Hand-over note after a visit to a private modeller who runs boats at club pool days.

He wants one radio-controlled model of a small manned research submarine, with a viewing window in the bow and a crew tower, that really dives. There will be no repeat order. He runs and repairs it himself, so hex keys, spanners and parts he can buy again must do.

What it has to do:
- Dive to 5 m in fresh water of up to 28 °C, sealed to IP68.
- Submerge from the surface within 45 s and hang still under water, not only dive while moving.
- Run 1.5 h on a charge.
- Turn at creeping speed; the pools are small and crowded.
- Come up by itself if the radio signal is lost, the battery runs flat or water gets in.
- Carry up to 0.2 kg of camera gear with a clear view ahead. After changing gear he must be able to re-balance the boat at the water's edge without opening the dry space again.
- Stand on a flat floor without a stand.
- Take slow bumps of the bow against a pool wall, and keep fingers off the propeller from the side.

What it has to fit:
- His transport case, 950 x 300 x 350 mm inside. He lifts it alone: 10 kg at most, drained.
- His 40 MHz radio with four channels; the receiver is 28 x 24 x 14 mm and takes 5 V.
- His charger for four-cell lithium iron phosphate packs: 14.4 V, 2 A, with a 5.5 x 2.1 mm plug.

Cost matters in a middling way. He pays for a proper one-off, not for tooling. We are a small model and prototype workshop: no injection moulds or casting tools for a single boat, and one fitter builds it.

---

**What the water allows it to weigh**

Under water the boat weighs what it displaces, so the dry volume sets the mass. A hull that looks right is 170 mm across and 460 mm long up to the tail. Kept dry, it would displace π·0.85²·4.6 = 10.4 L, which is past the 10 kg limit before the tail is counted. So the outer hull floods, and a smaller dry module inside it holds everything electric but the main switch and the lamp: dome, bow collar, clear tube, rear flange and cover. I estimate 9.1 L displaced in all. My opening mass budget is 7.6 kg with the bag empty; ballast then brings the finished boat to about 8.7 kg.

Hanging still rules out diving on the planes alone. A piston tank of 500 mL with an 80 mm bore needs 100 mm of stroke and a spindle as long again, and at 5 m the water pushes on it with 0.049·5,027 = 246 N. A soft 500 mL bag lies on a deck above the battery and the pump board instead, filled by a bought peristaltic pump of 850 mL/min. Neutral trim should take up to 430 mL, or 30 s. The pinched hose holds the water without a valve. The bag's middle lies 9 mm ahead of the centre of buoyancy. With the centre of gravity an estimated 19 mm low, filling pitches the boat by 0.43·9/(9.1·19) rad, about 1.3 degrees.

**Keeping 5 m of water out**

At 5 m the pressure is 0.049 N/mm². The acrylic tube is 133 mm outside with a 5 mm wall. As a long tube it buckles at 3,000/(4·0.86)·(5/64)³ = 0.42 N/mm², eight times the load, and with the shell off the owner can see a leak through it. Acrylic grows by 0.7 mm over 339 mm and 30 K, so the tube floats with 1 mm of end play between two O-rings, and four M6 tie rods alone place the flange.

The rear cover is 12 mm polycarbonate, thick enough for blind M4 threads from both faces. Six disc springs of 450 N each clamp it. Should pressure build up inside, the relief valve opens at 0.4 bar, where the cover is pushed off with 0.04·π·66² = 547 N against 2,700 N. Collar and flange are turned from PVC.

**Steering in a small pool**

A rudder blade does little at creeping speed, and it would stand where the stern plane has to go. I turn a nozzle round the propeller instead, which swings the jet and shields the blades. It hangs on posts in the two upright fins; the plane is hinged between the two level fins. The blades lie within about 1 mm of the nozzle's pivot line, so their 3.2 mm tip gap hardly shrinks at any rudder angle. At 35 degrees the nozzle's rear corner reaches 51·sin 35° + 34·cos 35° = 57 mm from the axis, and the level fins' edges stand at 59. That sets the range.

At that angle the nozzle's lip falls 37.5·sin 35° - 15·cos 35° = 9.2 mm behind the pivot line on one side and bares the blade tips. So each level fin carries a fixed guard, a nylon band of 48.5 mm inner radius that reaches from 22 mm ahead of the pivot line to 3 mm behind it. That leaves a slot of 9.2 - 3 = 6.2 mm from the side and 11.3 mm slantwise from astern, both too narrow for a 12 mm test finger. Above and below the bands the lip itself keeps that finger off the blades, by only about 1 mm. The nozzle swings just over 1 mm inside the bands.

The propeller is 62 mm with 40 mm pitch. I estimate 0.05 N m at 3,700 rpm; the 540 motor gives 0.15 N m stalled. Without slip the jet runs at 2.5 m/s. On the nozzle's whole side that makes 15 N at 18 mm, or 0.27 N m, against 0.6 N m from a standard servo. On the part of the plane that lies in the jet it makes 12.5 N at 20 mm, or 0.25 N m, against 0.48 at full travel. Both servos stay dry and move 3 mm stainless rods through O-ring glands.

The motor sits in closed air, so an aluminium jacket, an aluminium frame and a finned bar through the cover carry its heat to the water. I estimate 18 W at full throttle and 0.6 W/K, so 30 K: 58 °C in 28 °C water, under the 70 °C cut-out.

**Balance without opening the dry space**

Trim weights inside the module would mean breaking a seal at every change. Two flooded pods, slung low on struts, carry them instead, and the boat stands on the pods. Each holds a stack of stainless discs on an M6 rod that comes out when one dome nut is undone. A disc weighs 41 g in air and 36 g in water, so 0.2 kg more camera gear takes off five or six, and the rest slide aft. A 0.66 kg steel bar in a can under the bow keeps the boat upright. Two foam discs in the tail cone lift about 0.65 kg, and their 300 kPa grade stands the 49 kPa at depth.

**Wires and hoses**

His charger fixes the pack's 12.8 V; with 5 Ah it holds 64 Wh. Drive, rudder, plane and pump use all four channels, so the lamp is a diver's torch with its own cells. A power board carries the 15 A main fuse and, behind it, a 4 A fuse for the drive, which a 7 A stall blows. A second board runs the pump, counts its turns, and empties the bag on a lost signal, a flat battery or a wet leak probe. Water in the dry space could blow the main fuse, and a pump board fed through it would leave the bag full. So the pump board has its own feed from the battery, ahead of the main fuse, through a 3 A resettable fuse on the power board. The main switch lies in the battery's negative lead, where it cuts both feeds. Only the switch's two leads and the aerial leave the dry space, through two potted posts. The water runs in 7 x 4 mm silicone hose. No plug fits a wrong socket on its board, except that the two leak probes share a type.

**Building one**

For one boat I use stock and flat cutting: sawn PVC pipe for shell and pods, laser-cut ABS frames on four M4 rods, turned fittings, and nylon powder prints for tower, cone, nozzle, propeller guards and struts. The dome is formed hot over a polished former, the only forming tool.

The fitter joins collar, tube and flange, then builds the rear cover and stacks the rack on it. He pushes the rack into the tube and clamps the cover, slides the shell with its pods over the module, then fits the tail and propeller, bonds the propeller's two guards to the level fins, and adds nozzle and plane. Tower, dome and wire guard follow, and the trim stacks come last. Four nuts at the camera plate release the rack's front units through the bow.

**Where it stands against the note**

- One boat, no moulds: met. Ordinary tools and parts he can buy again: met in part. Most fasteners and drive units are standard bought parts, but the motor's jacket is bonded on and the switch potted in, so spares of both must come with the boat.
- 5 m, IP68: to be tested. The tube's strength is met by calculation, but air at the relief valve's barb reaches only 0.4 bar and pushes from inside, so seals and radio range need a trial dive to 5 m.
- Water at 28 °C: to be tested at full throttle; the estimate leaves 12 K.
- Submerging within 45 s: met by estimate, about 30 s at the pump's rated flow. Hanging still: to be trimmed in a tub. There is no attitude or depth control, so the owner holds it by hand.
- 1.5 h: met by estimate at an average of 35 W, 64/35 = 1.8 h.
- Turning at creeping speed: to be tested.
- Surfacing by itself: the pump runs out for up to 45 s, enough for 640 mL at its rated flow; to be tested at 5 m. If the main fuse blows, the receiver goes dead, and the pump board empties the bag on its own feed, as on a lost signal. If that feed or the pack itself fails, the bag stays full and nothing lifts the boat; nor does an empty bag once over 430 mL has leaked in. This stays open: a weight that drops without power must be added.
- 0.2 kg of gear and re-balancing: met by calculation. To offset gear at the lens, the 9 or 10 discs left slide aft by 0.2·165/0.34 = 97 mm, and the rods have room for over 250. The lens looks over the guard's level wire, which crosses the picture some 20 degrees below its middle. Whether that is clear enough has to be asked; if not, the wire must sit lower.
- Standing alone: met on a flat floor, but the can clears it by only 1 mm, which is to be checked on the finished boat; if it touches, its saddle must be cut lower.
- Bow bumps: the wire guard is to be tested.
- Fingers off the propeller: not shown yet. The slot is 6.2 mm from the side at full rudder, but printing and pivot play can use up the 1 mm above and below the bands; to be proved with a test finger at full rudder both ways, and, if it touches, the nozzle's lip lengthened forward above and below the bands only, as its sides pass the tail cone by little more than 1 mm. The two guards may cost some thrust.
- Case: met at 823 x 262 x 314 mm, mast included.
- 10 kg: met by estimate at 8.7 kg, to be weighed.
- Fitting his radio and charger: met, with 28 x 24 x 14 mm and 5 V for the receiver and a 5.5 x 2.1 mm jack for 14.4 V, 2 A. Charging takes at least 2.5 h, and ten screws come out first, four for the guard and six for the dome. That is the price of having no charging contact in the water.
- Cost: not costed.

design.py (build123d, millimetres) builds the pieces and their assembly, and ends with product, the parts list, where each made piece names the folder of its shop programs. Its other words: bodies: what moves as one, the first standing still; joins: how the copies of a body hold; joints: a tree, each at 0 in the pose drawn; loops: pins that close a linkage; cables: drawn only; order: each copy with the way it comes from, and how far; show: about six seconds of the product at work; yearly: how many are made in a year; spec: the ratings, loads, sizes and flows of such a product; drives: what moves each axis; tools: tool points with their payload. Part 1 of 4:

FILE: design.py
"""A radio-controlled model research submarine.

A dry module (dome, bow collar, clear tube, rear flange and cover) lies inside a shell that floods.
It dives by pumping water into a bag, steers with a nozzle round the propeller and pitches with a stern plane.
Stations (_X) run aft from the collar's front face; clock angles run from the top toward starboard.
"""
from math import atan, copysign, cos, degrees, pi, radians, sin, sqrt, tan

from build123d import *


# ---- Hull
HULL_R, HULL_WALL, SEAM, METAL_T = 85, 2.5, 0.5, 3.04
BORE_R = HULL_R - HULL_WALL
SPIGOT_R, SKIRT_R, SPIGOT_L = BORE_R, 80, 10
SHELL_SEAT_R, SHELL_SEAT_L = SPIGOT_R + 0.3, SPIGOT_L + 1  # extruded tube varies: the shell's ends are bored to size
COLLAR_L, COLLAR_FACE_R, COLLAR_NOSE, CONE_X = 65, 78.8, 8, 460
SHELL_FROM, SHELL_TO = COLLAR_L + SEAM, CONE_X - SEAM
TOWER_X = 262
VENT, VENT_CORNER = 28, 2.5
VENT_X = [TOWER_X + step for step in (-150, -84, 84, 150)]
SLIT_W, SLIT_L, SLIT_ANGLES = 2.5, 47, (46, -46)
FLOOD_D, FLOOD_X = 12, (220, 300)  # flood holes along the keel
HAND_HOLE_X, HAND_HOLE, HAND_HOLE_CORNER = 410, 60, 8  # in the keel: it lets finger and thumb to the valve, and water to the cooling bar
TOWER_FLOOD, SPINDLE_SLOT = 22, (8, 4.763)  # two more under the tower, and a slot for its spindle

# ---- Dome and guard
DOME_R, DOME_WALL, DOME_SUNK, DOME_FLANGE_R, DOME_ROUND = 65, 3, 2, 70.5, 3.5
DOME_SEAT_R, DOME_FLANGE_T = 65.7, 2.5  # the flange is faced to size, which sets the O-ring's squeeze
RING_R, RING_BORE_R, RING_T, RING_SCREW_R = 77.5, 66, 6, 73.8
RING_ANGLES = range(0, 360, 60)
WIRE_D, GUARD_X, FOOT_X, FOOT_L, FOOT_HOLE_X = 3, -3, 22, 8, 18
FOOT_T, FOOT_W, FOOT_TAPER, FOOT_HOLE_D = 0.4 * WIRE_D, 1.96 * WIRE_D, 1.2 * WIRE_D, 2.7
GUARD_R = HULL_R + WIRE_D / 2
RIB_LEAN, RIB_SWEEP = 21, 88.9
RIB_Y, RIB_R = GUARD_R * sin(radians(RIB_LEAN)), GUARD_R * cos(radians(RIB_LEAN))
STAY_R, STAY_START, STAY_SWEEP = 68, 1.25, 60.1
STAY_X = GUARD_X - sqrt(GUARD_R**2 - STAY_R**2)
FOOT_ANGLES = (90, 270, 180 - RIB_LEAN, 180 + RIB_LEAN)

# ---- Tower
TOWER_R, TOWER_WALL, TOWER_TOP, PORT_D, PORT_Z = 42, 3, 140, 15, 115
FRONT_PORT_W, WEEP_D, WEEP_Z = 28, 3, 80
LID_R, LID_T, HATCH_R, HATCH_SUNK, LID_SPIGOT = 42.5, 12, 28, 4, 5
WHEEL_R, WHEEL_RIM, WHEEL_HUB_R, WHEEL_SPOKE, WHEEL_T = 12, 2.4, 4, 2.4, 4.76
WHEEL_Z = TOWER_TOP + LID_T - 1
LID_VENT_D, LID_VENT_R = 6, 8.5  # two air holes under the handwheel
MAST_D, MAST_L, MAST_SUNK, MAST_OFFSET = 1.5, 38, 8, 35
SPINDLE_FROM, SPINDLE_L = 72, 85  # the handwheel draws lid, tower and shell onto a ring frame

# ---- Tail
CONE_SHOULDER, TIP_X, TIP_R, CONE_WALL, TIP_SOLID = 12, 588, 8, 2.2, 20
CONE_SLOPE = (HULL_R - TIP_R) / (TIP_X - CONE_X - CONE_SHOULDER)
FIN_T, FIN_ROOT = METAL_T, (478, 550)
FIN_TAB, FIN_TAB_R, FIN_KEY, FIN_KEY_D, POCKET_PLAY, POCKET_WALL, HUB_R = (500, 542), 22, (517, 37), 14, 0.2, 2, 7  # tabs in the cone's ribs
UPRIGHT_EDGE, UPRIGHT_TIP, UPRIGHT_HEEL_X = 48, (703, 83), 690
LEVEL_EDGE, LEVEL_TIP, LEVEL_HEEL_X, LEVEL_KNEES = 59, (706, 97), 695, ((556, 45), (615, 59))
RUDDER_X, NOZZLE_AHEAD, NOZZLE_L, NOZZLE_R, THROAT_R, NOZZLE_END_R = 604, 15, 66, 37.5, 34.2, 34
POST_D, POST_FROM, POST_TO, POST_ROUND, POST_PIN_D, POST_PIN_L, POST_SCREW_R = 9.525, 38.1, 70, 2.5, 4, 3.7, (54, 63)
PLANE_X, PLANE_Z, PLANE_R, PLANE_CENTRE_X, PLANE_FRONT_X, PLANE_LUG_R = 678, -4.5, 58, 674, 668, 4
BLOCK_Y, BLOCK_L, BLOCK_W, BLOCK_T, BLOCK_SCREW_Y, BLOCK_PEG_Y, PEG_D = 58.6, 26, 10, 7, 72, 81, 4.6
HINGE_PIN_D, HINGE_PIN_L = 3, 16
PIVOT_WALL, PIVOT_PLAY, PIVOT_GLUE, NOZZLE_BUSH_L, PLANE_BUSH_L = 0.75, 0.04, 0.2, 3, 5  # polymer bushes, bonded while their pins align them
RUDDER_RANGE, PLANE_RANGE = 35, 30
PROP_GUARD_X, PROP_GUARD_L, PROP_GUARD_R, PROP_GUARD_WALL, PROP_GUARD_EDGE, PROP_GUARD_FORK = 582, 25, 48.5, 4, 26, (64, 10)  # just outside the nozzle's swing, and clear of its horn
PILLAR_R, PILLAR_D, PILLAR_TO, STUD_L, CONE_SEAT_T = 60, 7.938, 488, 18, 6  # the cone is screwed to four pillars
PILLAR_ANGLES, PILLAR_BORE = (45, 135, 225, 315), 8.5

# ---- Pods, lamp and trim can
POD_R, POD_WALL, POD_REACH, POD_ANGLES = 31.5, 2, 138, (225, 135)  # 63 mm PVC pipe; port, starboard
CAP_R, CAP_BORE_R = 33.5, 31.6
POD_SEAM_X, POD_FROM, POD_TO, SLEEVE_L, CAP_END, CAP_CROWN = 103, 113, 442, 38, 3, 6
SLEEVE_SCREW_X, SLEEVE_SCREW_ANGLES, SLEEVE_SCREW_D, SLEEVE_PILOT_D = 122, (300, 60), 2.2, 1.7  # a painted screw in each front sleeve
NOSE_L, NOSE_ROUND, NOSE_WALL, NOSE_FUNNEL_D, NOSE_HOLE_ANGLE = 29, 27, 11, 25, 25
CAP_SPIGOT_R, CAP_SPIGOT_L, CAP_BOSS_L, CAP_GRIP = 29, 7, 10, 12  # the cap is a lid; its rod runs to the dome nut on the nose
POD_ROD_FROM, POD_ROD_TO = POD_SEAM_X - NOSE_L - 7, POD_TO - CAP_BOSS_L + CAP_GRIP
AIR_HOLE_D, AIR_HOLE_X, CAP_HOLE_R = 10, 172, 21.5  # the pods flood through their caps and let their air out on top
WEIGHT_D, WEIGHT_T, WEIGHT_DROP, WEIGHTS = 38, 4.76, 10.4, (7, 8)  # trim: a stack of discs on each pod's rod, which lie on its floor
WEIGHT_X = 105  # set afloat: both stacks slide between their nuts for pitch, and discs go on or off for buoyancy and heel
STRUT_D, STRUT_X, STRUT_MID = 20, (182, 335), (HULL_R + POD_REACH - POD_R) / 2
STRUT_LEAN, STRUT_BORE, STRUT_HEAD_AT, STRUT_NUT_AT, STRUT_PEG_AT = 18, 9, -17.5, 17.3, 7  # the screws lean, so that a straight driver reaches them through the deck vents
LAMP_X, LAMP_L, LAMP_R, LAMP_HEAD_L, LAMP_HEAD_R, LAMP_RISE = 96, 114, 16, 26, 17, 22
LAMP_M, LAMP_NECK_L = 26, 6  # the head screws onto the barrel
LAMP_FOOT_X, LAMP_FOOT, LAMP_TIE_X, TROUGH_T, TROUGH_EDGE, LAMP_PLAY, TIE_W = (150, 190), (12, 14, 3), (160, 200), 2.5, 5, 0.3, 4.8  # a cradle under the torch
CAN_X, CAN_L, CAN_R, CAN_WALL, CAN_BORE, CAN_REACH, CAN_SCREW_X = 52, 98, 21, 2.5, 35.4, 109, (102, 122)
KEEL_D, KEEL_L = 34.925, 88  # fixed ballast, bedded in the can
AXIS_Z = POD_REACH * cos(radians(45)) + CAP_R  # it stands on its pods

# ---- Pressure module
TUBE_R, TUBE_WALL, TUBE_X, TUBE_L = 66.5, 5, 14, 339
TUBE_PLAY = 1  # the tube grows with heat between its two seals; the tie rods alone place the flange
LAND_R, LAND_L = 66, 17  # extruded tube varies: its ends are turned to size
SOCKET_R, SOCKET_L, COLLAR_BORE_R = LAND_R + 0.2, 16, 60.3
CORD, CORD_GROOVE_W, CORD_GROOVE_DEPTH, TUBE_SEAL_AT = 3, 3.7, 2.35, 9  # ISO 3601 housings for 3 mm cord
TUBE_GROOVE_R, DOME_SEAL_R, COVER_SEAL_R = LAND_R + CORD_GROOVE_DEPTH, 67.5, 66
FLANGE_X, FLANGE_L, FRAME_R = TUBE_X + TUBE_L + TUBE_PLAY - SOCKET_L, 28, BORE_R - 1
COVER_X, COVER_T, COVER_R, COVER_GRIP = FLANGE_X + FLANGE_L, 12, 81, 8.2
WET_X = COVER_X + COVER_T
TIE_R, TIE_ANGLES, TIE_FROM, TIE_L, COVER_SCREW_ANGLES = 74, (30, 150, 210, 330), 17.5, 370, (90, 270)
NOTCHES = {45: 7, 68: 12, 108: 12, 131: 12, 180: 7, 229: 12, 252: 12, 292: 12, 315: 7}  # clock angle and radius: they let water, the aerial and the shell's screw heads pass, and lighten the stern
WASHER_T, DISC_SPRING_H, STOP_NUT_H = 1.6, 0.75, 7  # the disc springs are 0.95 high when free, and press with 450 N each
RING_FRAME_T, TIE_SPACER_D, TIE_SPACER_WALL, TIE_SPACER_SHORT = 8, 7.938, 0.8, 63
TIE_SPACER_LONG = (TOWER_X - 1.5 * RING_FRAME_T - TUBE_X - SOCKET_L) / 2
RING_FRAME_X = (TUBE_X + SOCKET_L + TIE_SPACER_LONG, TOWER_X - RING_FRAME_T / 2)
RING_PAD_R, RING_PAD_W = BORE_R - 0.3, 20  # where the hatch spindle draws the shell down
FLOAT_X, FLOAT_R, FLOAT_T, FLOAT_BORE, FLOAT_WAY = (440, 460), 76.5, 20, 15, (42, 18)  # rigid foam in the cone, which carries the tail
SMALL_CORD, SEAT_DEPTH, SEAT_W, FITTING_THREAD = 1.5, 1.15, 1.9, 9  # O-ring seats under the glands' heads

# ---- Rack
PLATE_T, RACK_R, RACK_ROD_R, RACK_ANGLES, RACK_ROD_L = 3, 60, 54, (0, 90, 180, 270), 375  # it clears the tube; the cover and the collar's bore carry it
SHORT_BAY, LONG_BAY, FRONT_BAY, SPACER_D, SPACER_BORE = 30, 60, 40, 7, 4.2
BAYS = (SHORT_BAY, LONG_BAY, LONG_BAY, LONG_BAY, LONG_BAY, SHORT_BAY, FRONT_BAY)
FRAME_X = [COVER_X - sum(BAYS[: k + 1]) - PLATE_T * (k + 1) for k in range(len(BAYS))]
MOTOR_FRAME_X, SERVO_FRAME_X, BAG_FRAME_X, CRADLE_X, PUMP_FRAME_X, FRONT_FRAME_X, CAMERA_PLATE_X = FRAME_X
TAB_W, TAB_PLAY, DECK_PLAY, WAY_D, WAY_Y, WAY_Z = 16, 0.3, 1, 14, 44, -21.5
BATTERY_L, BATTERY_W, BATTERY_H, BATTERY_Z, BATTERY_LEAD = 146, 66, 35, -46.3, (-12, -39)
DECK_Z, DECK_W, PAD_T, PAD_SQUEEZED, PAD_W, PAD_H = -11, 92, 7, 5, 60, 20
BATTERY_X = FRONT_FRAME_X + PLATE_T + PAD_SQUEEZED
BAG_X, BAG_L, BAG_W, BAG_H, BAG_ROUND, BAG_FILM = 149, 119, 92, 53, 24, 0.5  # its middle lies 9 mm ahead of the centre of buoyancy
BOARD_T, BOARD_CORNER, STANDOFF_L, BOARD_EDGE = 1.6, 3, 4, 4
POWER_BOARD, POWER_BOARD_AT, PUMP_BOARD, PUMP_BOARD_X = (70, 66), (0, 8), (48, 70), 240
POWER_SOCKETS = {"battery": (12, -26), "switch": (27, 12), "drive": (0.5, 27), "pump board": (-28, -14), "camera": (-14, 27.5), "charge": (-28, 14)}
PUMP_SOCKETS = {"supply": (18, 4.75), "pump": (4, 30), "receiver": (18, -14), "pressure": (-18, -12), "lamp": (6, -30),
                "stern probe": (-6, -30), "bow probe": (-9, 30), "counter": (-18, 15), "air": (-18, 1)}
SIGNAL_PLUG_H, LOW_PLUGS = 8, {"lamp": 5.5, "air": 5.5}  # where the leads leave: JST XH and PH; PicoBlade and JST ZH
DRIVE_PLUG_PITCH, LAMP_PLUG_PITCH = 3.96, 1.25  # JST VH, PicoBlade
MAIN_FUSE_AT, DRIVE_FUSE_AT, FUSE_WINDOW, SOCKET_H, PLUG_H, JACK_AT, JACK_M, JACK_L = (27, -10), (16, 26), (15, 26), 11, 20, (36, 22), 8, 13
CAMERA_X, CAMERA_W, CAMERA_L, LENS_L, CAMERA_Z = -4, 30, 22, 16, -2  # it tilts about CAMERA_Z
LENS_Z, LENS_R = 18, 10  # the lens sits at the top of the case and looks over the guard's hoop
CAMERA_TOP = LENS_Z + LENS_R + 1
BRACKET_T, BRACKET_SCREW_Z, PILOT_AT, PILOT_X = 3, (8, -10), (8, -27), -12
ESC_AT, ESC_SIZE, RECEIVER_AT, RECEIVER_SIZE = (-36, 18.5), (28, 25, 14), (24, 33), (28, 24, 14)
CUT_OUT_AT, CUT_OUT_SIZE = (0, 24.5), (20, 8, 4)  # it lies against the motor's jacket
REAR_WAY, SIGNAL_WAY, REAR_WAY_D, PROBE_WAY_D, SWITCH_WAY = (-49.5, -14), (14, -33), 12, 6, (0, 39)
PROBE_AT, PROBE_SIZE, PROBE_PIN_L, PROBE_PINS = (0, -45.5), (14, 8, 6), 10, 10  # one at each end; the pins straddle the lowest rod and end 2 mm off the floor
THERMISTOR_AT, THERMISTOR_FOOT, THERMISTOR_L = (8, 10), (8, 8, 3), 14
VALVE_AT, VALVE_M, AERIAL_AT, AERIAL_M, PENETRATOR_HEAD, AERIAL_R = (14, -45), 10, (26, 38), 6, 8, 80
GROMMET_BORE, GROMMET_HOLE, GROMMET_D, GROMMET_BARB = 14, 18, 21, 0.4

# ---- Main switch: it stands upright in the last deck vent, potted in a cup on the rear cover.
SWITCH_X, SWITCH_TIP_Z, SWITCH_D, SWITCH_BODY, SWITCH_H, SWITCH_DEPTH, SWITCH_BUSH, SWITCH_TAG = VENT_X[-1], BORE_R - 1.5, 12, (26, 18, 3), 17, 22, 12, (5, 6.3)
SWITCH_PANEL, SWITCH_NUT_H, BOOT_H, BOOT_THREAD = 4, 3, 23, 5.5
CUP_TOP = SWITCH_TIP_Z - BOOT_H - SWITCH_NUT_H
SWITCH_Z = CUP_TOP - SWITCH_PANEL
CUP_WALL, CUP_PLAY, CUP_Z, ARM_H, CUP_FOOT_T, CUP_LUG_D = 2.5, 0.3, SWITCH_Z - SWITCH_DEPTH - 3, 13, 8, 10
CUP_FLARE = 7  # degrees: the cup's mouth leads the switch in, and the water's pressure seats the potting in it
CUP_SCREW_AT, LEAD_AT, LEAD_M, LEAD_HOLE_D = ((-20, 56), (20, 56)), (0, 31), 10, 2.8  # its two leads enter the dry room through a potted post

# ---- Propeller drive
MOTOR_R, MOTOR_L, MOTOR_BOSS_D, MOTOR_SCREWS, MOTOR_SHAFT_D, MOTOR_FLAT = 18, 50, 13, 25, 3.17, 1.2  # 540 motor face
JACKET_R, JACKET_BORE_R, JACKET_L = 20.5, MOTOR_R + 0.1, 34  # the motor's heat goes by jacket, frame and cooling bar to the water: 0.6 W/K, so 30 K at full throttle
COOLER_AT, COOLER_D, COOLER_BORE, COOLER_LEAD_IN, COOLER_SCREWS = (-33, 0), 24.8, 25, 1.5, 13  # it slides in the cover, so that the spacers alone place the frame
COOLER_CORD, COOLER_GROOVE_D, COOLER_GROOVE_W = 2, 22, 2.65
COOLER_FINS, COOLER_PITCH, COOLER_GAP, COOLER_CORE_D, COOLER_LAND = 6, 5, 3.15, 17, 2
COUPLING_X, COUPLING_D, COUPLING_L, HUB_L, TENON, COUPLING_GAP = 338, 15, 20, 6.6, (3.5, 2.2), 0.4  # Oldham coupling
SHAFT_D, SHAFT_FLAT, SHAFT_X, SHAFT_L, SHAFT_THREAD, SHAFT_BORE = 4, 1.6, 349, 255, 15, 4.03
HOUSING_M, HOUSING_AF, HOUSING_HEAD, HOUSING_SHANK, SEAL_D, SEAL_L, GREASE_L = 10, 17.462, 10, COVER_T + 7, 11, 6, 3  # lip seal 4 x 11 x 6
BUSH_D, BUSH_L, BUSH_FLANGE_D, BUSH_FLANGE_T, END_PLAY = 8, 14, 12, 2, 0.2
PROP_D, PROP_PITCH, PROP_BLADES = 62, 40, 5
PROP_NUT_X = TIP_X + BUSH_FLANGE_T + END_PLAY + 0.8

# ---- Steering gear: drawn for the stern plane
CHANNELS = {"plane": 0, "rudder": 90}
ROD_Y, ROD_Z, ROD_D, ROD_THREAD, ROD_GRIP, LOCK_NUT_H = 51, -18, 3, 10, 6, 2.4
SERVO_X, SERVO_ARM, SERVO_SIZE, SERVO_HOLES, SERVO_SHAFT_OFFSET = 292, 16, (40, 20, 36.5), (48, 10), 10  # standard servo
SERVO_Z, SERVO_SEAT_Y, SERVO_EAR_H, SERVO_EAR_T, SERVO_PLATE_H = ROD_Z - SERVO_ARM, 29, 26.5, 2.5, 30
LINK_L, EYE_T, EYE_R, EYE_L, EYE_GRIP, PIN_D, PIN_PLAY = 30, 3, 4, 20, 13, 4, 0.1
LINK_BUSH_D, LINK_BOSS_R = 7, 5.5  # ISO 2795 bush
INNER_PIN_X, OUTER_PIN_X = SERVO_X + LINK_L, 470
HEAD_W, HEAD_L, HEAD_PIN = 7.938, 18, 14
ROD_FROM, ROD_TO = INNER_PIN_X + EYE_GRIP, OUTER_PIN_X - HEAD_PIN + ROD_GRIP
LINK_SEAT_Y = ROD_Y - EYE_T / 2 - PIN_PLAY
ARM_SEAT_Y = LINK_SEAT_Y - METAL_T - PIN_PLAY
HORN_SEAT_Y = ROD_Y + HEAD_W / 2
EYE_Y = HORN_SEAT_Y + PIN_PLAY + EYE_T / 2
HORN_X = {"plane": PLANE_X, "rudder": RUDDER_X}
GLAND_M, GLAND_AF, GLAND_HEAD, GLAND_SHANK, GLAND_BORE, ROD_SEAL_D, ROD_SEAL_W = 6, 12.7, 19, COVER_T + 4.5, 3.175, 5.5, 2
PACKING_M, PACKING_HEAD, PACKING_L, PACKING_NOSE_D, PACKING_NOSE_L, PACKING_THREAD = 8, 3.5, 13.5, 6.4, 3.5, 8  # the cap over the rod's O-ring
ROD_SEAL_AT = GLAND_HEAD - PACKING_L - ROD_SEAL_W / 2

# ---- Ballast system
PUMP_AT, PUMP_R, PUMP_L, PUMP_MOTOR_D, PUMP_MOTOR_L, PUMP_EAR, PUMP_RACE_R, PUMP_PORT_DEPTH = (-24, 24), 25, 24, 28, 44, 21, 17, 13
COUNTER_L = 6  # a Hall encoder on the pump motor's back
HOSE_D, HOSE_BORE, HOSE_BEND, BARB_D, BARB_L, BARB_BORE, RIDGE_D, RIDGE_L = 7, 4, 14, 4.6, 8, 3.2, 5.1, 2.5  # hose 7 x 4
PORT_X, PORT_Y = PUMP_FRAME_X - PUMP_PORT_DEPTH, 4
INLET_Z, OUTLET_Z = PUMP_AT[1] - PUMP_RACE_R, PUMP_AT[1] + PUMP_RACE_R
INLET_AT, HOSE_AT, HOSE_WAY_D, OUTLET_AT = (38, 14), (42.5, -4), 9, (33, 24)  # the inlet's hose lies on the deck, beside the bag
INLET_M, INLET_AF, INLET_HEAD, INLET_SHANK = 8, 14.287, 5, COVER_T + 5
TEE_X, TEE_ARM, STUB_L = 100, 5, 22
SENSOR_Y = OUTLET_AT[0] - TEE_ARM - STUB_L

# ---- Threads (ISO 261 coarse): pitch, and clearance hole (ISO 273)
PITCH = {2.5: 0.45, 3: 0.5, 4: 0.7, 5: 0.8, 6: 1, 8: 1.25, 10: 1.5}
CLEAR = {3: 3.4, 4: 4.5, 5: 5.5, 6: 6.6}
INSERT_D = {2.5: 3.5, 3: 4}  # holes for knurled brass inserts
SUNK_HEAD_D = 6.72  # ISO 10642, M3
UP = (Align.CENTER, Align.CENTER, Align.MIN)
DOWN = (Align.CENTER, Align.CENTER, Align.MAX)


def dial(r, angle):
    """The point (y, z) at a clock angle."""
    return r * sin(radians(angle)), r * cos(radians(angle))


def cone_r(x):
    return HULL_R - (x - CONE_X - CONE_SHOULDER) * CONE_SLOPE


def outline(points, plane=Plane.XY):
    """A closed sketch through points; a third number rounds that corner."""
    with BuildSketch() as sketch:
        with BuildLine():
            Polyline(*[p[:2] for p in points], close=True)
        make_face()
        for u, v, *radius in points:
            if radius:
                fillet(sketch.vertices().sort_by_distance((u, v, 0))[0], radius[0])
    face = sketch.sketch_local.face()
    return plane * (face if face.normal_at().Z > 0 else -face)


def section(points):
    """Half the section (r, z) of a round piece."""
    return outline(points, Plane.XZ)


def drilled(at, along, d, depth, **more):
    return dict(at=tuple(at), along=tuple(along), d=d, depth=depth, **more)


def tapped(at, along, m, thread, depth=None):
    return drilled(at, along, round(m - PITCH[m], 2), depth or thread + 3 * PITCH[m], tap=m, tap_depth=thread)


def inward(x, angle, r):
    """Mouth and direction of a hole that points at the x axis."""
    return (x, *dial(r, angle)), (0, *dial(-1, angle))


def drill(holes):
    """Cuts a list of holes into the part that is being built."""
    for hole in holes:
        with Locations(Plane(hole["at"], z_dir=hole["along"])):
            Cylinder(hole.get("ream", hole["d"]) / 2, hole["depth"], align=UP, mode=Mode.SUBTRACT)
            if "tap" in hole:
                Cylinder(hole["tap"] / 2, hole["tap_depth"], align=UP, mode=Mode.SUBTRACT)
            if "countersink" in hole:
                Cone(hole["countersink"] / 2, 0, hole["countersink"] / 2, align=UP, mode=Mode.SUBTRACT)


def corners(size):
    return [(u * (size[0] / 2 - BOARD_EDGE), v * (size[1] / 2 - BOARD_EDGE)) for u in (-1, 1) for v in (-1, 1)]


def make_tube(r, wall, length):
    with BuildPart() as tube:
        with BuildSketch():
            Circle(r)
            Circle(r - wall, mode=Mode.SUBTRACT)
        extrude(amount=length)
    return tube.part


def screw_angle(angle):
    """The clock angle of a strut's screw, which stands steeper than its strut."""
    return angle + STRUT_LEAN if angle < 180 else angle - STRUT_LEAN


def strut_hole(x, angle, way, centre=(0, 0)):
    """From inside a strut into the shell (way -1) or into the pod that lies at centre (way 1)."""
    along = Vector(0, *dial(way, screw_angle(angle)))
    return drilled(Vector(x, *dial(STRUT_MID, angle)) - Vector(0, *centre) + along * STRUT_PEG_AT, along, STRUT_BORE, 12)


# ---------------------------------------------------------------- Hull
SHELL_HOLES = [
    *[strut_hole(x, angle, -1) for x in STRUT_X for angle in POD_ANGLES],
    *[drilled(*inward(x, 180, HULL_R), CLEAR[5], 6) for x in CAN_SCREW_X],
    *[drilled(*inward(x, 180, HULL_R), FLOOD_D, 8) for x in FLOOD_X],
    *[drilled(*inward(TOWER_X + step, 0, HULL_R), FLOOD_D, 8) for step in (-TOWER_FLOOD, TOWER_FLOOD)],
]


def make_shell():
    end = [(0, HULL_R), (0, SHELL_SEAT_R + 0.4), (1, SHELL_SEAT_R), (SHELL_SEAT_L, SHELL_SEAT_R), (SHELL_SEAT_L + 1, BORE_R)]
    with BuildPart() as shell:
        revolve(section([*[(SHELL_FROM + x, r) for x, r in end], *[(SHELL_TO - x, r) for x, r in reversed(end)]]), Axis.X)
        with BuildSketch():  # deck vents
            with Locations(*[(x, 0) for x in VENT_X]):
                RectangleRounded(VENT, VENT, VENT_CORNER)
            with Locations((TOWER_X, 0)):
                SlotOverall(*SPINDLE_SLOT)
        extrude(amount=HULL_R + 1, mode=Mode.SUBTRACT)
        with BuildSketch():  # hand hole
            with Locations((HAND_HOLE_X, 0)):
                RectangleRounded(HAND_HOLE, HAND_HOLE, HAND_HOLE_CORNER)
        extrude(amount=-HULL_R - 1, mode=Mode.SUBTRACT)
        for angle in SLIT_ANGLES:  # slits that let the air out of the tail
            with BuildSketch(Plane.XY.rotated((-angle, 0, 0))):
                with Locations((SHELL_TO + SLIT_W, 0)):
                    RectangleRounded(4 * SLIT_W, SLIT_L, SLIT_W)
            extrude(amount=HULL_R + 1, mode=Mode.SUBTRACT)
        drill(SHELL_HOLES)
    return shell.part


def socket(floor, way):
    """Bore for the pressure tube, from its mouth to its floor, with the O-ring's groove."""
    near, far = TUBE_SEAL_AT + CORD_GROOVE_W / 2, TUBE_SEAL_AT - CORD_GROOVE_W / 2
    steps = [(SOCKET_R + 1, SOCKET_L), (SOCKET_R, SOCKET_L - 2), (SOCKET_R, near), (TUBE_GROOVE_R, near), (TUBE_GROOVE_R, far), (SOCKET_R, far), (SOCKET_R, 0)]
    return [(r, floor + way * z) for r, z in steps]


COLLAR_RING_HOLES = [drilled((*dial(RING_SCREW_R, angle), 0), (0, 0, 1), INSERT_D[3], 8) for angle in RING_ANGLES]
COLLAR_TIE_HOLES = [tapped((*dial(TIE_R, angle), TUBE_X + SOCKET_L), (0, 0, -1), 6, 14) for angle in TIE_ANGLES]
COLLAR_FOOT_HOLES = [drilled((*dial(HULL_R, angle), FOOT_HOLE_X), (*dial(-1, angle), 0), INSERT_D[2.5], 8) for angle in FOOT_ANGLES]


def make_bow_collar():
    """The front flange of the pressure module; its rim is part of the skin."""
    end = COLLAR_L + SPIGOT_L
    with BuildPart() as collar:
        revolve(section([(COLLAR_BORE_R, 0), (COLLAR_FACE_R, 0, 2.5), (HULL_R, COLLAR_NOSE, 18), (HULL_R, COLLAR_L), (SPIGOT_R, COLLAR_L), (SPIGOT_R, end - 1), (SPIGOT_R - 1, end),
                         (SKIRT_R, end), (SKIRT_R, TUBE_X + SOCKET_L), *socket(TUBE_X, 1), (COLLAR_BORE_R + 2, TUBE_X), (COLLAR_BORE_R, TUBE_X - 4)]), Axis.Z)
        with BuildSketch():  # groove for the dome's O-ring
            Circle(DOME_SEAL_R + CORD_GROOVE_W / 2)
            Circle(DOME_SEAL_R - CORD_GROOVE_W / 2, mode=Mode.SUBTRACT)
        extrude(amount=CORD_GROOVE_DEPTH, mode=Mode.SUBTRACT)
        drill(COLLAR_RING_HOLES + COLLAR_TIE_HOLES + COLLAR_FOOT_HOLES)
    return collar.part


def dome_body(lift, reach, floor):
    """The dome's inside (lift 0) or outside (lift DOME_WALL) on a flange that reaches down to floor."""
    with BuildPart() as body:
        with BuildSketch(Plane.XZ) as half:
            with Locations((0, -DOME_SUNK)):
                Circle(DOME_R - DOME_WALL + lift)
            with Locations((0, lift)):
                Rectangle(2 * reach, 2 * DOME_R, align=(Align.CENTER, Align.MAX))
            with Locations((0, floor)):
                Rectangle(reach, 2 * DOME_R, align=(Align.MIN, Align.MIN), mode=Mode.INTERSECT)
            fillet(half.vertices().sort_by_distance((DOME_R - DOME_WALL + lift, lift, 0))[0], DOME_ROUND - lift)
        revolve(axis=Axis.Z)
    return body.part


def make_dome():
    with BuildPart() as dome:
        add(dome_body(DOME_WALL, DOME_FLANGE_R, 0))
        add(dome_body(0, 2 * DOME_R, -10), mode=Mode.SUBTRACT)
        revolve(section([(DOME_SEAT_R, DOME_FLANGE_T), (RING_R, DOME_FLANGE_T), (RING_R, RING_T), (DOME_SEAT_R, RING_T)]), Axis.Z, mode=Mode.SUBTRACT)
    return dome.part


DOME_RING_HOLES = [drilled((*dial(RING_SCREW_R, angle), RING_T), (0, 0, -1), CLEAR[3], RING_T + 2) for angle in RING_ANGLES]


def make_dome_ring():
    recess_r = DOME_FLANGE_R + 0.3
    with BuildPart() as ring:
        revolve(section([(recess_r, 0), (RING_R, 0), (RING_R, RING_T - 0.6), (RING_R - 0.6, RING_T), (RING_BORE_R, RING_T), (RING_BORE_R, DOME_FLANGE_T), (recess_r, DOME_FLANGE_T)]), Axis.Z)
        drill(DOME_RING_HOLES)
    return ring.part


def make_guard_foot():
    """A wire's end, hammered flat toward -Y and pierced; it runs from z = 0 to the first bend."""
    flat_y = (FOOT_T - WIRE_D) / 2
    with BuildPart() as foot:
        with BuildSketch():
            with Locations((0, flat_y)):
                Rectangle(FOOT_W, FOOT_T)
        extrude(amount=FOOT_L)
        with BuildSketch(Plane.XY.offset(FOOT_L)):
            with Locations((0, flat_y)):
                Rectangle(FOOT_W, FOOT_T)
        with BuildSketch(Plane.XY.offset(FOOT_L + FOOT_TAPER)):
            Circle(WIRE_D / 2)
        loft()
        with Locations((0, 0, FOOT_L + FOOT_TAPER)):
            Cylinder(WIRE_D / 2, FOOT_X - GUARD_X - FOOT_L - FOOT_TAPER, align=UP)
        drill([drilled((0, WIRE_D, FOOT_X - FOOT_HOLE_X), (0, -1, 0), FOOT_HOLE_D, 2 * WIRE_D)])
    return foot.part


def foot_plane(angle):
    y, z = dial(GUARD_R, angle)
    return Plane((FOOT_X, y, z), x_dir=(0, -z, y), z_dir=(-1, 0, 0))


def make_guard_hoop():
    foot = make_guard_foot()
    with BuildPart() as hoop:
        with BuildSketch(Plane.YZ.offset(GUARD_X)):
            with Locations((GUARD_R, 0)):
                Circle(WIRE_D / 2)
        revolve(axis=Axis((GUARD_X, 0, 0), (0, 0, 1)), revolution_arc=180)
        with Locations(*[foot_plane(angle) for angle in FOOT_ANGLES[:2]]):
            add(foot)
    return hoop.part


def make_guard_rib(side):
    """side: 1 starboard, -1 port."""
    foot = make_guard_foot()
    with BuildPart() as rib:
        with BuildSketch(Plane.YZ.offset(GUARD_X)):
            with Locations((side * RIB_Y, -RIB_R)):
                Circle(WIRE_D / 2)
        revolve(axis=Axis((GUARD_X, 0, 0), (0, 1, 0)), revolution_arc=RIB_SWEEP)
        with Locations(foot_plane(180 - side * RIB_LEAN)):
            add(foot)
    return rib.part


def make_starboard_rib():
    return make_guard_rib(1)


def make_port_rib():
    return make_guard_rib(-1)


def make_guard_stay():
    with BuildPart() as stay:
        with BuildSketch(Plane.XZ):
            with Locations((STAY_R, 0)):
                Circle(WIRE_D / 2)
        revolve(axis=Axis.Z, revolution_arc=STAY_SWEEP)
    return stay.part


# ---------------------------------------------------------------- Tower
def make_tower():
    with BuildPart() as tower:
        with BuildSketch(Plane.XY.offset(TOWER_TOP)):
            Circle(TOWER_R)
            Circle(TOWER_R - TOWER_WALL, mode=Mode.SUBTRACT)
        extrude(amount=-HULL_R)
        Cylinder(HULL_R, 4 * TOWER_R, rotation=(0, 90, 0), mode=Mode.SUBTRACT)
        with Locations((0, 0, PORT_Z)):  # four ports
            for turn in ((90, 0, 0), (0, 90, 0)):
                Cylinder(PORT_D / 2, 4 * TOWER_R, rotation=turn, mode=Mode.SUBTRACT)
        with BuildSketch(Plane.YZ):  # the front one is wider
            with Locations((0, PORT_Z)):
                SlotOverall(FRONT_PORT_W, PORT_D)
        extrude(amount=-2 * TOWER_R, mode=Mode.SUBTRACT)
        with Locations((0, 0, WEEP_Z)):  # weep holes at its foot
            Cylinder(WEEP_D / 2, 4 * TOWER_R, rotation=(90, 0, 0), mode=Mode.SUBTRACT)
    return tower.part


def make_tower_lid():
    spigot_r, floor = TOWER_R - TOWER_WALL - 0.3, LID_T - HATCH_SUNK
    with BuildPart() as lid:
        revolve(section([(0, 5), (HATCH_R + 3, 5), (spigot_r - 2, 2), (spigot_r - 2, -LID_SPIGOT), (spigot_r - 0.6, -LID_SPIGOT), (spigot_r, 1 - LID_SPIGOT), (spigot_r, 0), (LID_R, 0),
                         (LID_R, LID_T, 3), (HATCH_R + 1, LID_T, 1), (HATCH_R, floor), (0, floor)]), Axis.Z)
        with BuildSketch(Plane.XZ):  # the hatch's crown
            with BuildLine():
                RadiusArc((0, LID_T - 1.5), (HATCH_R - 2, floor), 5 * HATCH_R)
                Polyline((HATCH_R - 2, floor), (0, floor), (0, LID_T - 1.5))
            make_face()
        revolve(axis=Axis.Z)
        with Locations((0, 0, floor)):
            Cylinder(WHEEL_HUB_R + 1, WHEEL_Z - TOWER_TOP - floor, align=UP)
        drill([drilled((0, 0, 2 * LID_T), (0, 0, -1), CLEAR[4], 3 * LID_T), drilled((-19, 0, LID_T), (0, 0, -1), WEEP_D, LID_T),  # spindle, weep hole
               *[drilled((0, way * LID_VENT_R, LID_T), (0, 0, -1), LID_VENT_D, LID_T) for way in (1, -1)],
               drilled((MAST_OFFSET, 0, LID_T), (0, 0, -1), MAST_D + 0.3, MAST_SUNK - 1)])
    return lid.part


WHEEL_HOLES = [tapped((0, 0, WHEEL_T), (0, 0, -1), 4, WHEEL_T + 2)]


def make_handwheel():
    with BuildPart() as wheel:
        with BuildSketch():
            Circle(WHEEL_R)
            Circle(WHEEL_R - WHEEL_RIM, mode=Mode.SUBTRACT)
            Circle(WHEEL_HUB_R)
            for angle in (0, 90):
                Rectangle(2 * WHEEL_R - WHEEL_RIM, WHEEL_SPOKE, rotation=angle)
        extrude(amount=WHEEL_T)
        drill(WHEEL_HOLES)
    return wheel.part


def make_mast():
    with BuildPart() as mast:
        Cylinder(MAST_D / 2, MAST_L, align=UP)
    return mast.part


# ---------------------------------------------------------------- Tail
def make_tail_cone():
    """Along z, from the seam with the shell."""
    tip, seat, mouth = TIP_X - CONE_X, PILLAR_TO - CONE_X, FLOAT_X[-1] + FLOAT_T - CONE_X
    skin = [(0, -SPIGOT_L), (SPIGOT_R - 1, -SPIGOT_L), (SPIGOT_R, 1 - SPIGOT_L), (SPIGOT_R, 0), (HULL_R, 0), (HULL_R, CONE_SHOULDER, 8), (TIP_R, tip), (0, tip)]
    wall = CONE_WALL * sqrt(1 + CONE_SLOPE**2)
    knee = CONE_SHOULDER + (HULL_R - wall - SKIRT_R) / CONE_SLOPE
    hollow = [(0, -SPIGOT_L), (SKIRT_R, -SPIGOT_L), (SKIRT_R, knee), (cone_r(TIP_X - TIP_SOLID) - wall, tip - TIP_SOLID), (0, tip - TIP_SOLID)]
    front, back = (x - CONE_X for x in FIN_TAB)
    rib = front - POCKET_PLAY - POCKET_WALL
    with BuildPart() as room:  # the inside, less its ribs and bosses
        revolve(section(hollow), Axis.Z)
        for angle in (0, 90, 180, 270):
            with Locations(Rot(0, 0, angle) * Pos(0, 0, rib)):
                Box(HULL_R, FIN_T + 2 * (POCKET_PLAY + POCKET_WALL), tip, align=(Align.MIN, Align.CENTER, Align.MIN), mode=Mode.SUBTRACT)
        with Locations((0, 0, rib)):
            Cylinder(HUB_R, tip, align=UP, mode=Mode.SUBTRACT)
        with Locations(*[(*dial(PILLAR_R, angle), mouth) for angle in PILLAR_ANGLES]):  # sockets for the pillars; the floats are bonded to their mouths
            Cylinder(7, 50, align=UP, mode=Mode.SUBTRACT)
    with BuildPart() as cone:
        revolve(section(skin), Axis.Z)
        add(room.part, mode=Mode.SUBTRACT)
        for angle in (0, 90, 180, 270):  # pockets for the fins' tabs
            with Locations(Rot(0, 0, angle) * Pos(FIN_TAB_R - 0.5, 0, (front + back) / 2)):
                Box(HULL_R, FIN_T + 2 * POCKET_PLAY, back - front + 2 * POCKET_PLAY, align=(Align.MIN, Align.CENTER, Align.CENTER), mode=Mode.SUBTRACT)
        with BuildSketch(Plane.XY.offset(seat)):  # ways for the two links
            for angle in CHANNELS.values():
                with Locations(Rot(0, 0, -angle) * Pos(EYE_Y, ROD_Z + 0.5)):
                    RectangleRounded(8.5, 12, 3)
        extrude(amount=50, mode=Mode.SUBTRACT)
        for angle in SLIT_ANGLES:  # windows under the shell's slits
            with Locations(Rot(0, 0, -angle) * Pos(0, HULL_R, -0.2)):
                Box(SLIT_L, 20, SLIT_W + 1, align=DOWN, mode=Mode.SUBTRACT)
        for angle in PILLAR_ANGLES:
            drill([drilled((*dial(PILLAR_R, angle), mouth), (0, 0, 1), PILLAR_BORE, seat - mouth, countersink=PILLAR_BORE + 1),
                   drilled((*dial(PILLAR_R, angle), seat), (0, 0, 1), CLEAR[4], CONE_SEAT_T), drilled((*dial(PILLAR_R, angle), seat + CONE_SEAT_T), (0, 0, 1), 8.5, 40)])
        drill([drilled((0, 0, tip), (0, 0, -1), BUSH_D + 0.4, tip - rib)])  # the bush is bonded while the shaft aligns it
    return cone.part


def fin_root():
    """From the front of a fin along the cone, round its tab."""
    front, back = FIN_TAB
    return [(FIN_ROOT[0], cone_r(FIN_ROOT[0]) + 0.8), (FIN_ROOT[0], cone_r(FIN_ROOT[0])), (front, cone_r(front)), (front, FIN_TAB_R, 2),
            (back, FIN_TAB_R, 2), (back, cone_r(back)), (FIN_ROOT[1], cone_r(FIN_ROOT[1]))]


def make_upright_fin():
    with BuildPart() as fin:
        extrude(outline([*fin_root(), (FIN_ROOT[1] + 5, UPRIGHT_EDGE, 10), (UPRIGHT_HEEL_X, UPRIGHT_EDGE, 2), (*UPRIGHT_TIP, 2)]), FIN_T)
        with Locations(*[(RUDDER_X, r) for r in POST_SCREW_R]):
            Hole(CLEAR[3] / 2)
        with Locations(FIN_KEY):  # keys the epoxy
            Hole(FIN_KEY_D / 2)
    return fin.part


def make_level_fin():
    with BuildPart() as fin:
        extrude(outline([*fin_root(), (*LEVEL_KNEES[0], 14), (*LEVEL_KNEES[1], 40), (LEVEL_HEEL_X, LEVEL_EDGE, 2), (*LEVEL_TIP, 2)]), FIN_T)
        for place, d in (((PLANE_X, BLOCK_SCREW_Y), CLEAR[3]), ((PLANE_X, BLOCK_PEG_Y), PEG_D + 0.4), (FIN_KEY, FIN_KEY_D)):
            with Locations(place):
                Hole(d / 2)
    return fin.part


NOZZLE_HOLES = [*[drilled((0, way * NOZZLE_R, 0), (0, -way, 0), POST_PIN_D + 2 * PIVOT_WALL + PIVOT_GLUE, 6) for way in (1, -1)], drilled((ROD_Z, -HORN_SEAT_Y, 0), (0, 1, 0), INSERT_D[3], 5.5)]


def make_nozzle():
    """Along z, about its pivots, which lie on y."""
    front, back = -NOZZLE_AHEAD, NOZZLE_L - NOZZLE_AHEAD
    with BuildPart() as nozzle:
        with BuildSketch(Plane.XZ.offset(HORN_SEAT_Y)):  # steering horn
            with Locations((ROD_Z, 0)):
                Circle(EYE_R)
        with BuildSketch(Plane.XZ.offset(NOZZLE_R - 12)):
            with Locations((ROD_Z, 0)):
                Circle(EYE_R + 3)
        loft()
        Cylinder(NOZZLE_R - 1, 2 * NOZZLE_L, mode=Mode.SUBTRACT)
        revolve(section([(NOZZLE_R - 1.6, front, 0.6), (NOZZLE_R, front, 0.7), (NOZZLE_R, back - 26, 150), (NOZZLE_END_R, back, 0.5), (NOZZLE_END_R - 1.6, back, 0.5),
                         (THROAT_R, back - 26, 150), (THROAT_R, front + 9, 25)]), Axis.Z)
        drill(NOZZLE_HOLES)
    return nozzle.part


POST_SLOT_W, POST_SLOT_Z = FIN_T + 0.3, UPRIGHT_EDGE - POST_FROM
POST_HOLES = [hole for r in POST_SCREW_R for hole in (drilled((0, -POST_D / 2, r - POST_FROM), (0, 1, 0), 6, 3.5), tapped((0, -POST_D / 2, r - POST_FROM), (0, 1, 0), 3, POST_D + 1.5))]


def make_nozzle_post():
    """Two screws, sunk through one cheek, clamp the fin to the other."""
    r, pin_r, length = POST_D / 2, POST_PIN_D / 2, POST_TO - POST_FROM
    with BuildPart() as post:
        revolve(section([(0, -POST_PIN_L), (pin_r - 0.4, -POST_PIN_L), (pin_r, 0.4 - POST_PIN_L), (pin_r, 0), (r - 0.5, 0), (r, 0.5), (r, length, POST_ROUND), (0, length)]), Axis.Z)
        with Locations((0, FIN_T / 2, POST_SLOT_Z)):
            Box(2 * POST_D, POST_SLOT_W, length, align=(Align.CENTER, Align.MAX, Align.MIN), mode=Mode.SUBTRACT)
        drill(POST_HOLES)
    return post.part


def make_propeller_guard():
    """A band beside the propeller, with a fork that straddles a level fin. Along z, about the shaft."""
    with BuildPart() as guard:
        with BuildSketch():
            Circle(PROP_GUARD_R + PROP_GUARD_WALL)
            with Locations((PROP_GUARD_EDGE, 0)):
                Rectangle(HULL_R, 2 * HULL_R, align=(Align.MIN, Align.CENTER), mode=Mode.INTERSECT)
            with Locations((PROP_GUARD_R + 1, 0)):
                Rectangle(PROP_GUARD_FORK[0] - PROP_GUARD_R - 1, PROP_GUARD_FORK[1], align=(Align.MIN, Align.CENTER))
            Circle(PROP_GUARD_R, mode=Mode.SUBTRACT)
            with Locations((PROP_GUARD_R + 2, FIN_T / 2)):
                Rectangle(HULL_R, POST_SLOT_W, align=(Align.MIN, Align.MAX), mode=Mode.SUBTRACT)
        extrude(amount=PROP_GUARD_L)
    return guard.part


PLANE_BORES = ((HINGE_PIN_D + 2 * PIVOT_WALL + PIVOT_GLUE, PLANE_BUSH_L), (HINGE_PIN_D + 0.6, HINGE_PIN_L / 2 + 1))
PLANE_HOLES = [*[drilled((0, way * PLANE_R, 0), (0, -way, 0), *bore) for way in (1, -1) for bore in PLANE_BORES], drilled((0, HORN_SEAT_Y, ROD_Z - PLANE_Z), (0, -1, 0), INSERT_D[3], 8)]


def make_stern_plane():
    """About its hinge, which lies on y."""
    lever, centre, front = PLANE_Z - ROD_Z, PLANE_CENTRE_X - PLANE_X, PLANE_FRONT_X - PLANE_X
    with BuildPart() as plane:
        with BuildSketch(Plane.XY.offset(-PLANE_Z - FIN_T / 2)) as blade:
            with Locations((centre, 0)):
                Circle(PLANE_R)
            with Locations((front, 0)):
                Rectangle(2 * PLANE_R, 4 * PLANE_R, align=(Align.MAX, Align.CENTER), mode=Mode.SUBTRACT)
            fillet(blade.vertices().group_by(Axis.X)[0], 5)
        extrude(amount=FIN_T)
        fillet(plane.faces().sort_by(Axis.Z)[-1].edges() + plane.faces().sort_by(Axis.Z)[0].edges(), 0.8)
        for way in (1, -1):  # hinge lugs
            with Locations(Plane((0, way * PLANE_R, 0), z_dir=(0, -way, 0))):
                Cylinder(PLANE_LUG_R, 13, align=UP)
        with BuildSketch(Plane.XZ.offset(-HORN_SEAT_Y)):  # horn
            with Locations((0, -lever / 2)):
                SlotCenterToCenter(lever, 2 * PLANE_LUG_R + 0.4, rotation=90)
        extrude(amount=6)
        drill(PLANE_HOLES)
    return plane.part


BLOCK_HOLES = [drilled((0, 0, PLANE_Z + FIN_T / 2), (0, 1, 0), HINGE_PIN_D + 0.2, HINGE_PIN_L / 2), drilled((0, BLOCK_SCREW_Y - BLOCK_Y, 0), (0, 0, -1), INSERT_D[3], BLOCK_T)]


def make_hinge_block():
    with BuildPart() as block:
        Box(BLOCK_W, BLOCK_L, BLOCK_T, align=(Align.CENTER, Align.MIN, Align.MAX))
        fillet(block.edges().filter_by(Axis.Y).group_by(Axis.Z)[0], 3)
        with Locations((0, BLOCK_PEG_Y - BLOCK_Y, 0)):
            Cylinder(PEG_D / 2, FIN_T - 0.2, align=UP)
        drill(BLOCK_HOLES)
    return block.part


PILLAR_L = PILLAR_TO - WET_X
PILLAR_HOLES = [tapped((0, 0, PILLAR_L), (0, 0, -1), 4, 12), tapped((0, 0, 0), (0, 0, 1), 4, 12)]


def make_cone_pillar():
    with BuildPart() as pillar:
        Cylinder(PILLAR_D / 2, PILLAR_L, align=UP)
        drill(PILLAR_HOLES)
    return pillar.part


# ---------------------------------------------------------------- Pods
def pod_holes(angle, screw, feet):
    """Strut holes toward the hull, one for the sleeve's screw, and on top the air hole and those for the lamp's cradle."""
    return [*[strut_hole(x, angle, 1, dial(POD_REACH, angle)) for x in STRUT_X], drilled(*inward(SLEEVE_SCREW_X, screw, POD_R), SLEEVE_PILOT_D, 4),
            drilled(*inward(AIR_HOLE_X, 0, POD_R), AIR_HOLE_D, 5), *[drilled(*inward(x, 0, POD_R), CLEAR[3], 4) for x in feet]]


PORT_POD_HOLES, STARBOARD_POD_HOLES = map(pod_holes, POD_ANGLES, SLEEVE_SCREW_ANGLES, (LAMP_FOOT_X, ()))


def make_pod_tube(holes):
    with BuildPart() as tube:
        with BuildSketch(Plane.YZ.offset(POD_FROM)):
            Circle(POD_R)
            Circle(POD_R - POD_WALL, mode=Mode.SUBTRACT)
        extrude(amount=POD_TO - POD_FROM)
        drill(holes)
    return tube.part


def make_port_pod_tube():
    return make_pod_tube(PORT_POD_HOLES)


def make_starboard_pod_tube():
    return make_pod_tube(STARBOARD_POD_HOLES)


def make_pod_sleeve():
    return make_tube(CAP_R, CAP_R - CAP_BORE_R, SLEEVE_L)


SLEEVE_HOLES = [drilled((0, CAP_R, SLEEVE_SCREW_X - POD_SEAM_X - SEAM), (0, -1, 0), SLEEVE_PILOT_D, 4)]


def make_front_sleeve():
    with BuildPart() as sleeve:
        add(make_pod_sleeve())
        drill(SLEEVE_HOLES)
    return sleeve.part


NOSE_HOLES = [drilled(Vector(0, CAP_R - NOSE_ROUND, NOSE_L - NOSE_ROUND) + Vector(0, *dial(NOSE_ROUND, NOSE_HOLE_ANGLE)), (0, *dial(-1, NOSE_HOLE_ANGLE)), WEEP_D, NOSE_WALL + 1)]


def make_pod_nose():
    """A funnel inside leads the rod to its hole."""
    spigot, room_r, floor, funnel_r, hole_r = POD_FROM - POD_SEAM_X, POD_R - POD_WALL, NOSE_L - NOSE_WALL, NOSE_FUNNEL_D / 2, CLEAR[6] / 2
    with BuildPart() as nose:
        revolve(section([(hole_r, NOSE_L), (CAP_R, NOSE_L, NOSE_ROUND), (CAP_R, 0), (POD_R, 0), (POD_R, 0.8 - spigot), (POD_R - 0.8, -spigot), (room_r, -spigot), (room_r, 7),
                         (22, floor), (funnel_r, floor), (hole_r, floor + (funnel_r - hole_r) * tan(radians(31)))]), Axis.Z)
        drill(NOSE_HOLES)
    return nose.part


CAP_HOLES = [drilled((0, 0, -CAP_BOSS_L), (0, 0, 1), 6.4, CAP_GRIP, countersink=7.4),
             *[drilled((0, way * CAP_HOLE_R, -CAP_SPIGOT_L), (0, 0, 1), AIR_HOLE_D, CAP_SPIGOT_L + CAP_END + CAP_CROWN) for way in (1, -1)]]

def make_pod_cap():
    """It lies on the tube's end at z = 0."""
    with BuildPart() as cap:
        with BuildSketch(Plane.XZ):
            with BuildLine():
                RadiusArc((0, CAP_END + CAP_CROWN), (CAP_R - 2, CAP_END + 0.5), 3 * CAP_R)
                Polyline((CAP_R - 2, CAP_END + 0.5), (CAP_R, CAP_END - 1), (CAP_R, 0), (CAP_SPIGOT_R, 0), (CAP_SPIGOT_R, 1.5 - CAP_SPIGOT_L), (CAP_SPIGOT_R - 0.8, -CAP_SPIGOT_L),
                         (CAP_SPIGOT_R - 2, -CAP_SPIGOT_L), (CAP_SPIGOT_R - 2, 1.5), (9, CAP_END + 2), (6.5, 0), (6.5, -CAP_BOSS_L), (0, -CAP_BOSS_L), (0, CAP_END + CAP_CROWN))
            make_face()
        revolve(axis=Axis.Z)
        drill(CAP_HOLES)
    return cap.part


def make_fitting(across_flats, head, m, shank, bore):
    """A hollow bolt: the head stands on z = 0 and the shank points down."""
    with BuildPart() as fitting:
        with BuildSketch():
            RegularPolygon(across_flats / 2, 6, major_radius=False)
        extrude(amount=head)
        Cylinder(m / 2, shank, align=DOWN)
        chamfer(fitting.edges().filter_by(GeomType.CIRCLE).sort_by(Axis.Z)[0], 0.6)
        Hole(bore / 2)
    return fitting.part


SCREW_AXIS = Plane((0, 0, STRUT_MID), x_dir=(1, 0, 0), z_dir=(0, *dial(1, STRUT_LEAN)))
PEG_R = STRUT_BORE / 2 - 0.2


def make_strut():
    """On z, from the hull's axis; saddled at both ends."""
    with BuildPart() as strut:
        with Locations((0, 0, BORE_R)):
            Cylinder(STRUT_D / 2, POD_REACH - POD_R - BORE_R + 4, align=UP)
        Cylinder(HULL_R, 2 * STRUT_D, rotation=(0, 90, 0), mode=Mode.SUBTRACT)
        with Locations((0, 0, POD_REACH)):
            Cylinder(POD_R, 2 * STRUT_D, rotation=(0, 90, 0), mode=Mode.SUBTRACT)
        with Locations(SCREW_AXIS):
            Cylinder(STRUT_BORE / 2, 2 * STRUT_D, mode=Mode.SUBTRACT)
    return strut.part


def make_strut_washer():
    """A wedge that lies in the shell under the screw's head; its peg locates the strut. Placed like the strut."""
    with BuildPart() as washer:
        with Locations(SCREW_AXIS.offset(STRUT_HEAD_AT)):
            Cylinder(6, 10, align=UP)
        Cylinder(BORE_R, 2 * STRUT_D, rotation=(0, 90, 0), mode=Mode.INTERSECT)
        with Locations(SCREW_AXIS.offset(STRUT_HEAD_AT)):
            Cylinder(PEG_R, -STRUT_HEAD_AT - STRUT_PEG_AT, align=UP)
            Cylinder(CLEAR[5] / 2, STRUT_D, align=UP, mode=Mode.SUBTRACT)
    return washer.part


def make_nut_seat():
    """A wedge that lies in the pod and keeps the nut from turning; its peg locates the pod. Placed like the strut."""
    with BuildPart() as seat_:
        with Locations(SCREW_AXIS.offset(STRUT_NUT_AT + 3.5)):
            Cylinder(6.5, 12, align=DOWN)
        with Locations((0, 0, POD_REACH)):
            Cylinder(POD_R - POD_WALL, 2 * STRUT_D, rotation=(0, 90, 0), mode=Mode.INTERSECT)
        with Locations(SCREW_AXIS.offset(STRUT_PEG_AT)):
            Cylinder(PEG_R, STRUT_NUT_AT - STRUT_PEG_AT, align=UP)
            Cylinder(CLEAR[5] / 2, STRUT_D, align=UP, mode=Mode.SUBTRACT)
        with BuildSketch(SCREW_AXIS.offset(STRUT_NUT_AT)):
            RegularPolygon(4.15, 6, major_radius=False)
        extrude(amount=5, mode=Mode.SUBTRACT)
    return seat_.part


def make_trim_weight():
    with BuildPart() as weight:
        with BuildSketch():
            Circle(WEIGHT_D / 2)
            with Locations((0, WEIGHT_DROP)):
                Circle(CLEAR[6] / 2, mode=Mode.SUBTRACT)
        extrude(amount=WEIGHT_T)
    return weight.part


KEEL_X = CAN_X + CAN_WALL
KEEL_HOLES = [tapped(*inward(x, 180, KEEL_D / 2), 5, 10.5, 13) for x in CAN_SCREW_X]


def make_keel_weight():
    """Along x; the can's screws go into it."""
    with BuildPart() as weight:
        with BuildSketch(Plane.YZ.offset(KEEL_X)):
            Circle(KEEL_D / 2)
        extrude(amount=KEEL_L)
        drill(KEEL_HOLES)
    return weight.part


def make_lamp_cradle():
    """Along x, about the torch's axis: a trough on two feet, with a wall behind the torch and a claw in front."""
    nose, tail, first = LAMP_X - LAMP_PLAY, LAMP_X + LAMP_L + LAMP_PLAY, LAMP_FOOT_X[0] - LAMP_FOOT[0] / 2
    tongue_z = CAP_R - POD_R + LAMP_PLAY - LAMP_RISE
    with BuildPart() as cradle:
        with BuildSketch(Plane.YZ.offset(first)):
            with Locations((0, -TROUGH_T / 2)):
                Circle(LAMP_R + TROUGH_T / 2)
            with Locations((0, -TROUGH_EDGE)):
                Rectangle(4 * LAMP_R, 2 * LAMP_R, align=(Align.CENTER, Align.MIN), mode=Mode.SUBTRACT)
        extrude(amount=tail + TROUGH_T - first)
        with Locations(*[(x, 0, -LAMP_R + 2) for x in LAMP_FOOT_X]):
            Box(*LAMP_FOOT[:2], 10, align=DOWN)
        with Locations((nose - TROUGH_T, 0, tongue_z)):
            Box(first - nose + TROUGH_T, 10, -LAMP_HEAD_R - LAMP_PLAY - tongue_z, align=(Align.MIN, Align.CENTER, Align.MIN))
            Box(TROUGH_T, 10, 6, align=(Align.MIN, Align.CENTER, Align.MIN))
        drill([drilled((first, 0, 0), (1, 0, 0), 2 * LAMP_R, tail - first), drilled((first, 0, -LAMP_RISE - POD_R), (1, 0, 0), 2 * POD_R, LAMP_L),
               drilled((AIR_HOLE_X, 0, 0), (0, 0, -1), AIR_HOLE_D + 4, LAMP_RISE)])  # over the pod's air hole
        for x in LAMP_FOOT_X:
            drill([drilled((x, 0, 0), (0, 0, -1), CLEAR[3], LAMP_RISE + 1), drilled((x, 0, 0), (0, 0, -1), 6.2, LAMP_RISE - LAMP_FOOT[2])])
    return cradle.part


def make_trim_can():
    """Along x, with its saddle toward -z."""
    first, last = CAN_SCREW_X
    with BuildPart() as can:
        with BuildSketch(Plane.YZ.offset(CAN_X)):
            Circle(CAN_R)
        extrude(amount=CAN_L - CAN_WALL)
        fillet(can.edges().filter_by(GeomType.CIRCLE).sort_by(Axis.X)[0], 2)
        with BuildSketch(Plane.XY.offset(-CAN_R / 2)):  # saddle
            with Locations(((first + last) / 2, 0)):
                SlotCenterToCenter(last - first, 18)
        extrude(amount=-CAN_R)
        with Locations((CAN_X, 0, -CAN_REACH)):
            Cylinder(HULL_R, 3 * CAN_L, rotation=(0, 90, 0), mode=Mode.SUBTRACT)
        drill([drilled((CAN_X + CAN_WALL, 0, 0), (1, 0, 0), CAN_BORE, CAN_L), *[drilled((x, 0, 0), (0, 0, -1), CLEAR[5], 2 * CAN_R) for x in CAN_SCREW_X]])
    return can.part


def make_can_lid():
    spigot_r = CAN_BORE / 2 - 0.2
    with BuildPart() as lid:
        revolve(section([(0, 0), (spigot_r - 2, 0), (spigot_r - 2, -4), (spigot_r - 0.5, -4), (spigot_r, -3.2), (spigot_r, 0), (CAN_R, 0), (CAN_R, CAN_WALL, 2), (0, CAN_WALL)]), Axis.Z)
    return lid.part


# ---------------------------------------------------------------- Pressure module
def make_pressure_tube():
    bore_r, end = TUBE_R - TUBE_WALL, [(LAND_R - 1, 0), (LAND_R, 2.5), (LAND_R, LAND_L), (TUBE_R, LAND_L + 1)]
    with BuildPart() as tube:
        revolve(section([(bore_r, 0), *end, *[(r, TUBE_L - z) for r, z in reversed(end)], (bore_r, TUBE_L)]), Axis.Z)
    return tube.part


def notches():
    with BuildSketch() as sketch:
        for angle, r in NOTCHES.items():
            with Locations(dial(HULL_R, angle)):
                Circle(r)
    return sketch.sketch
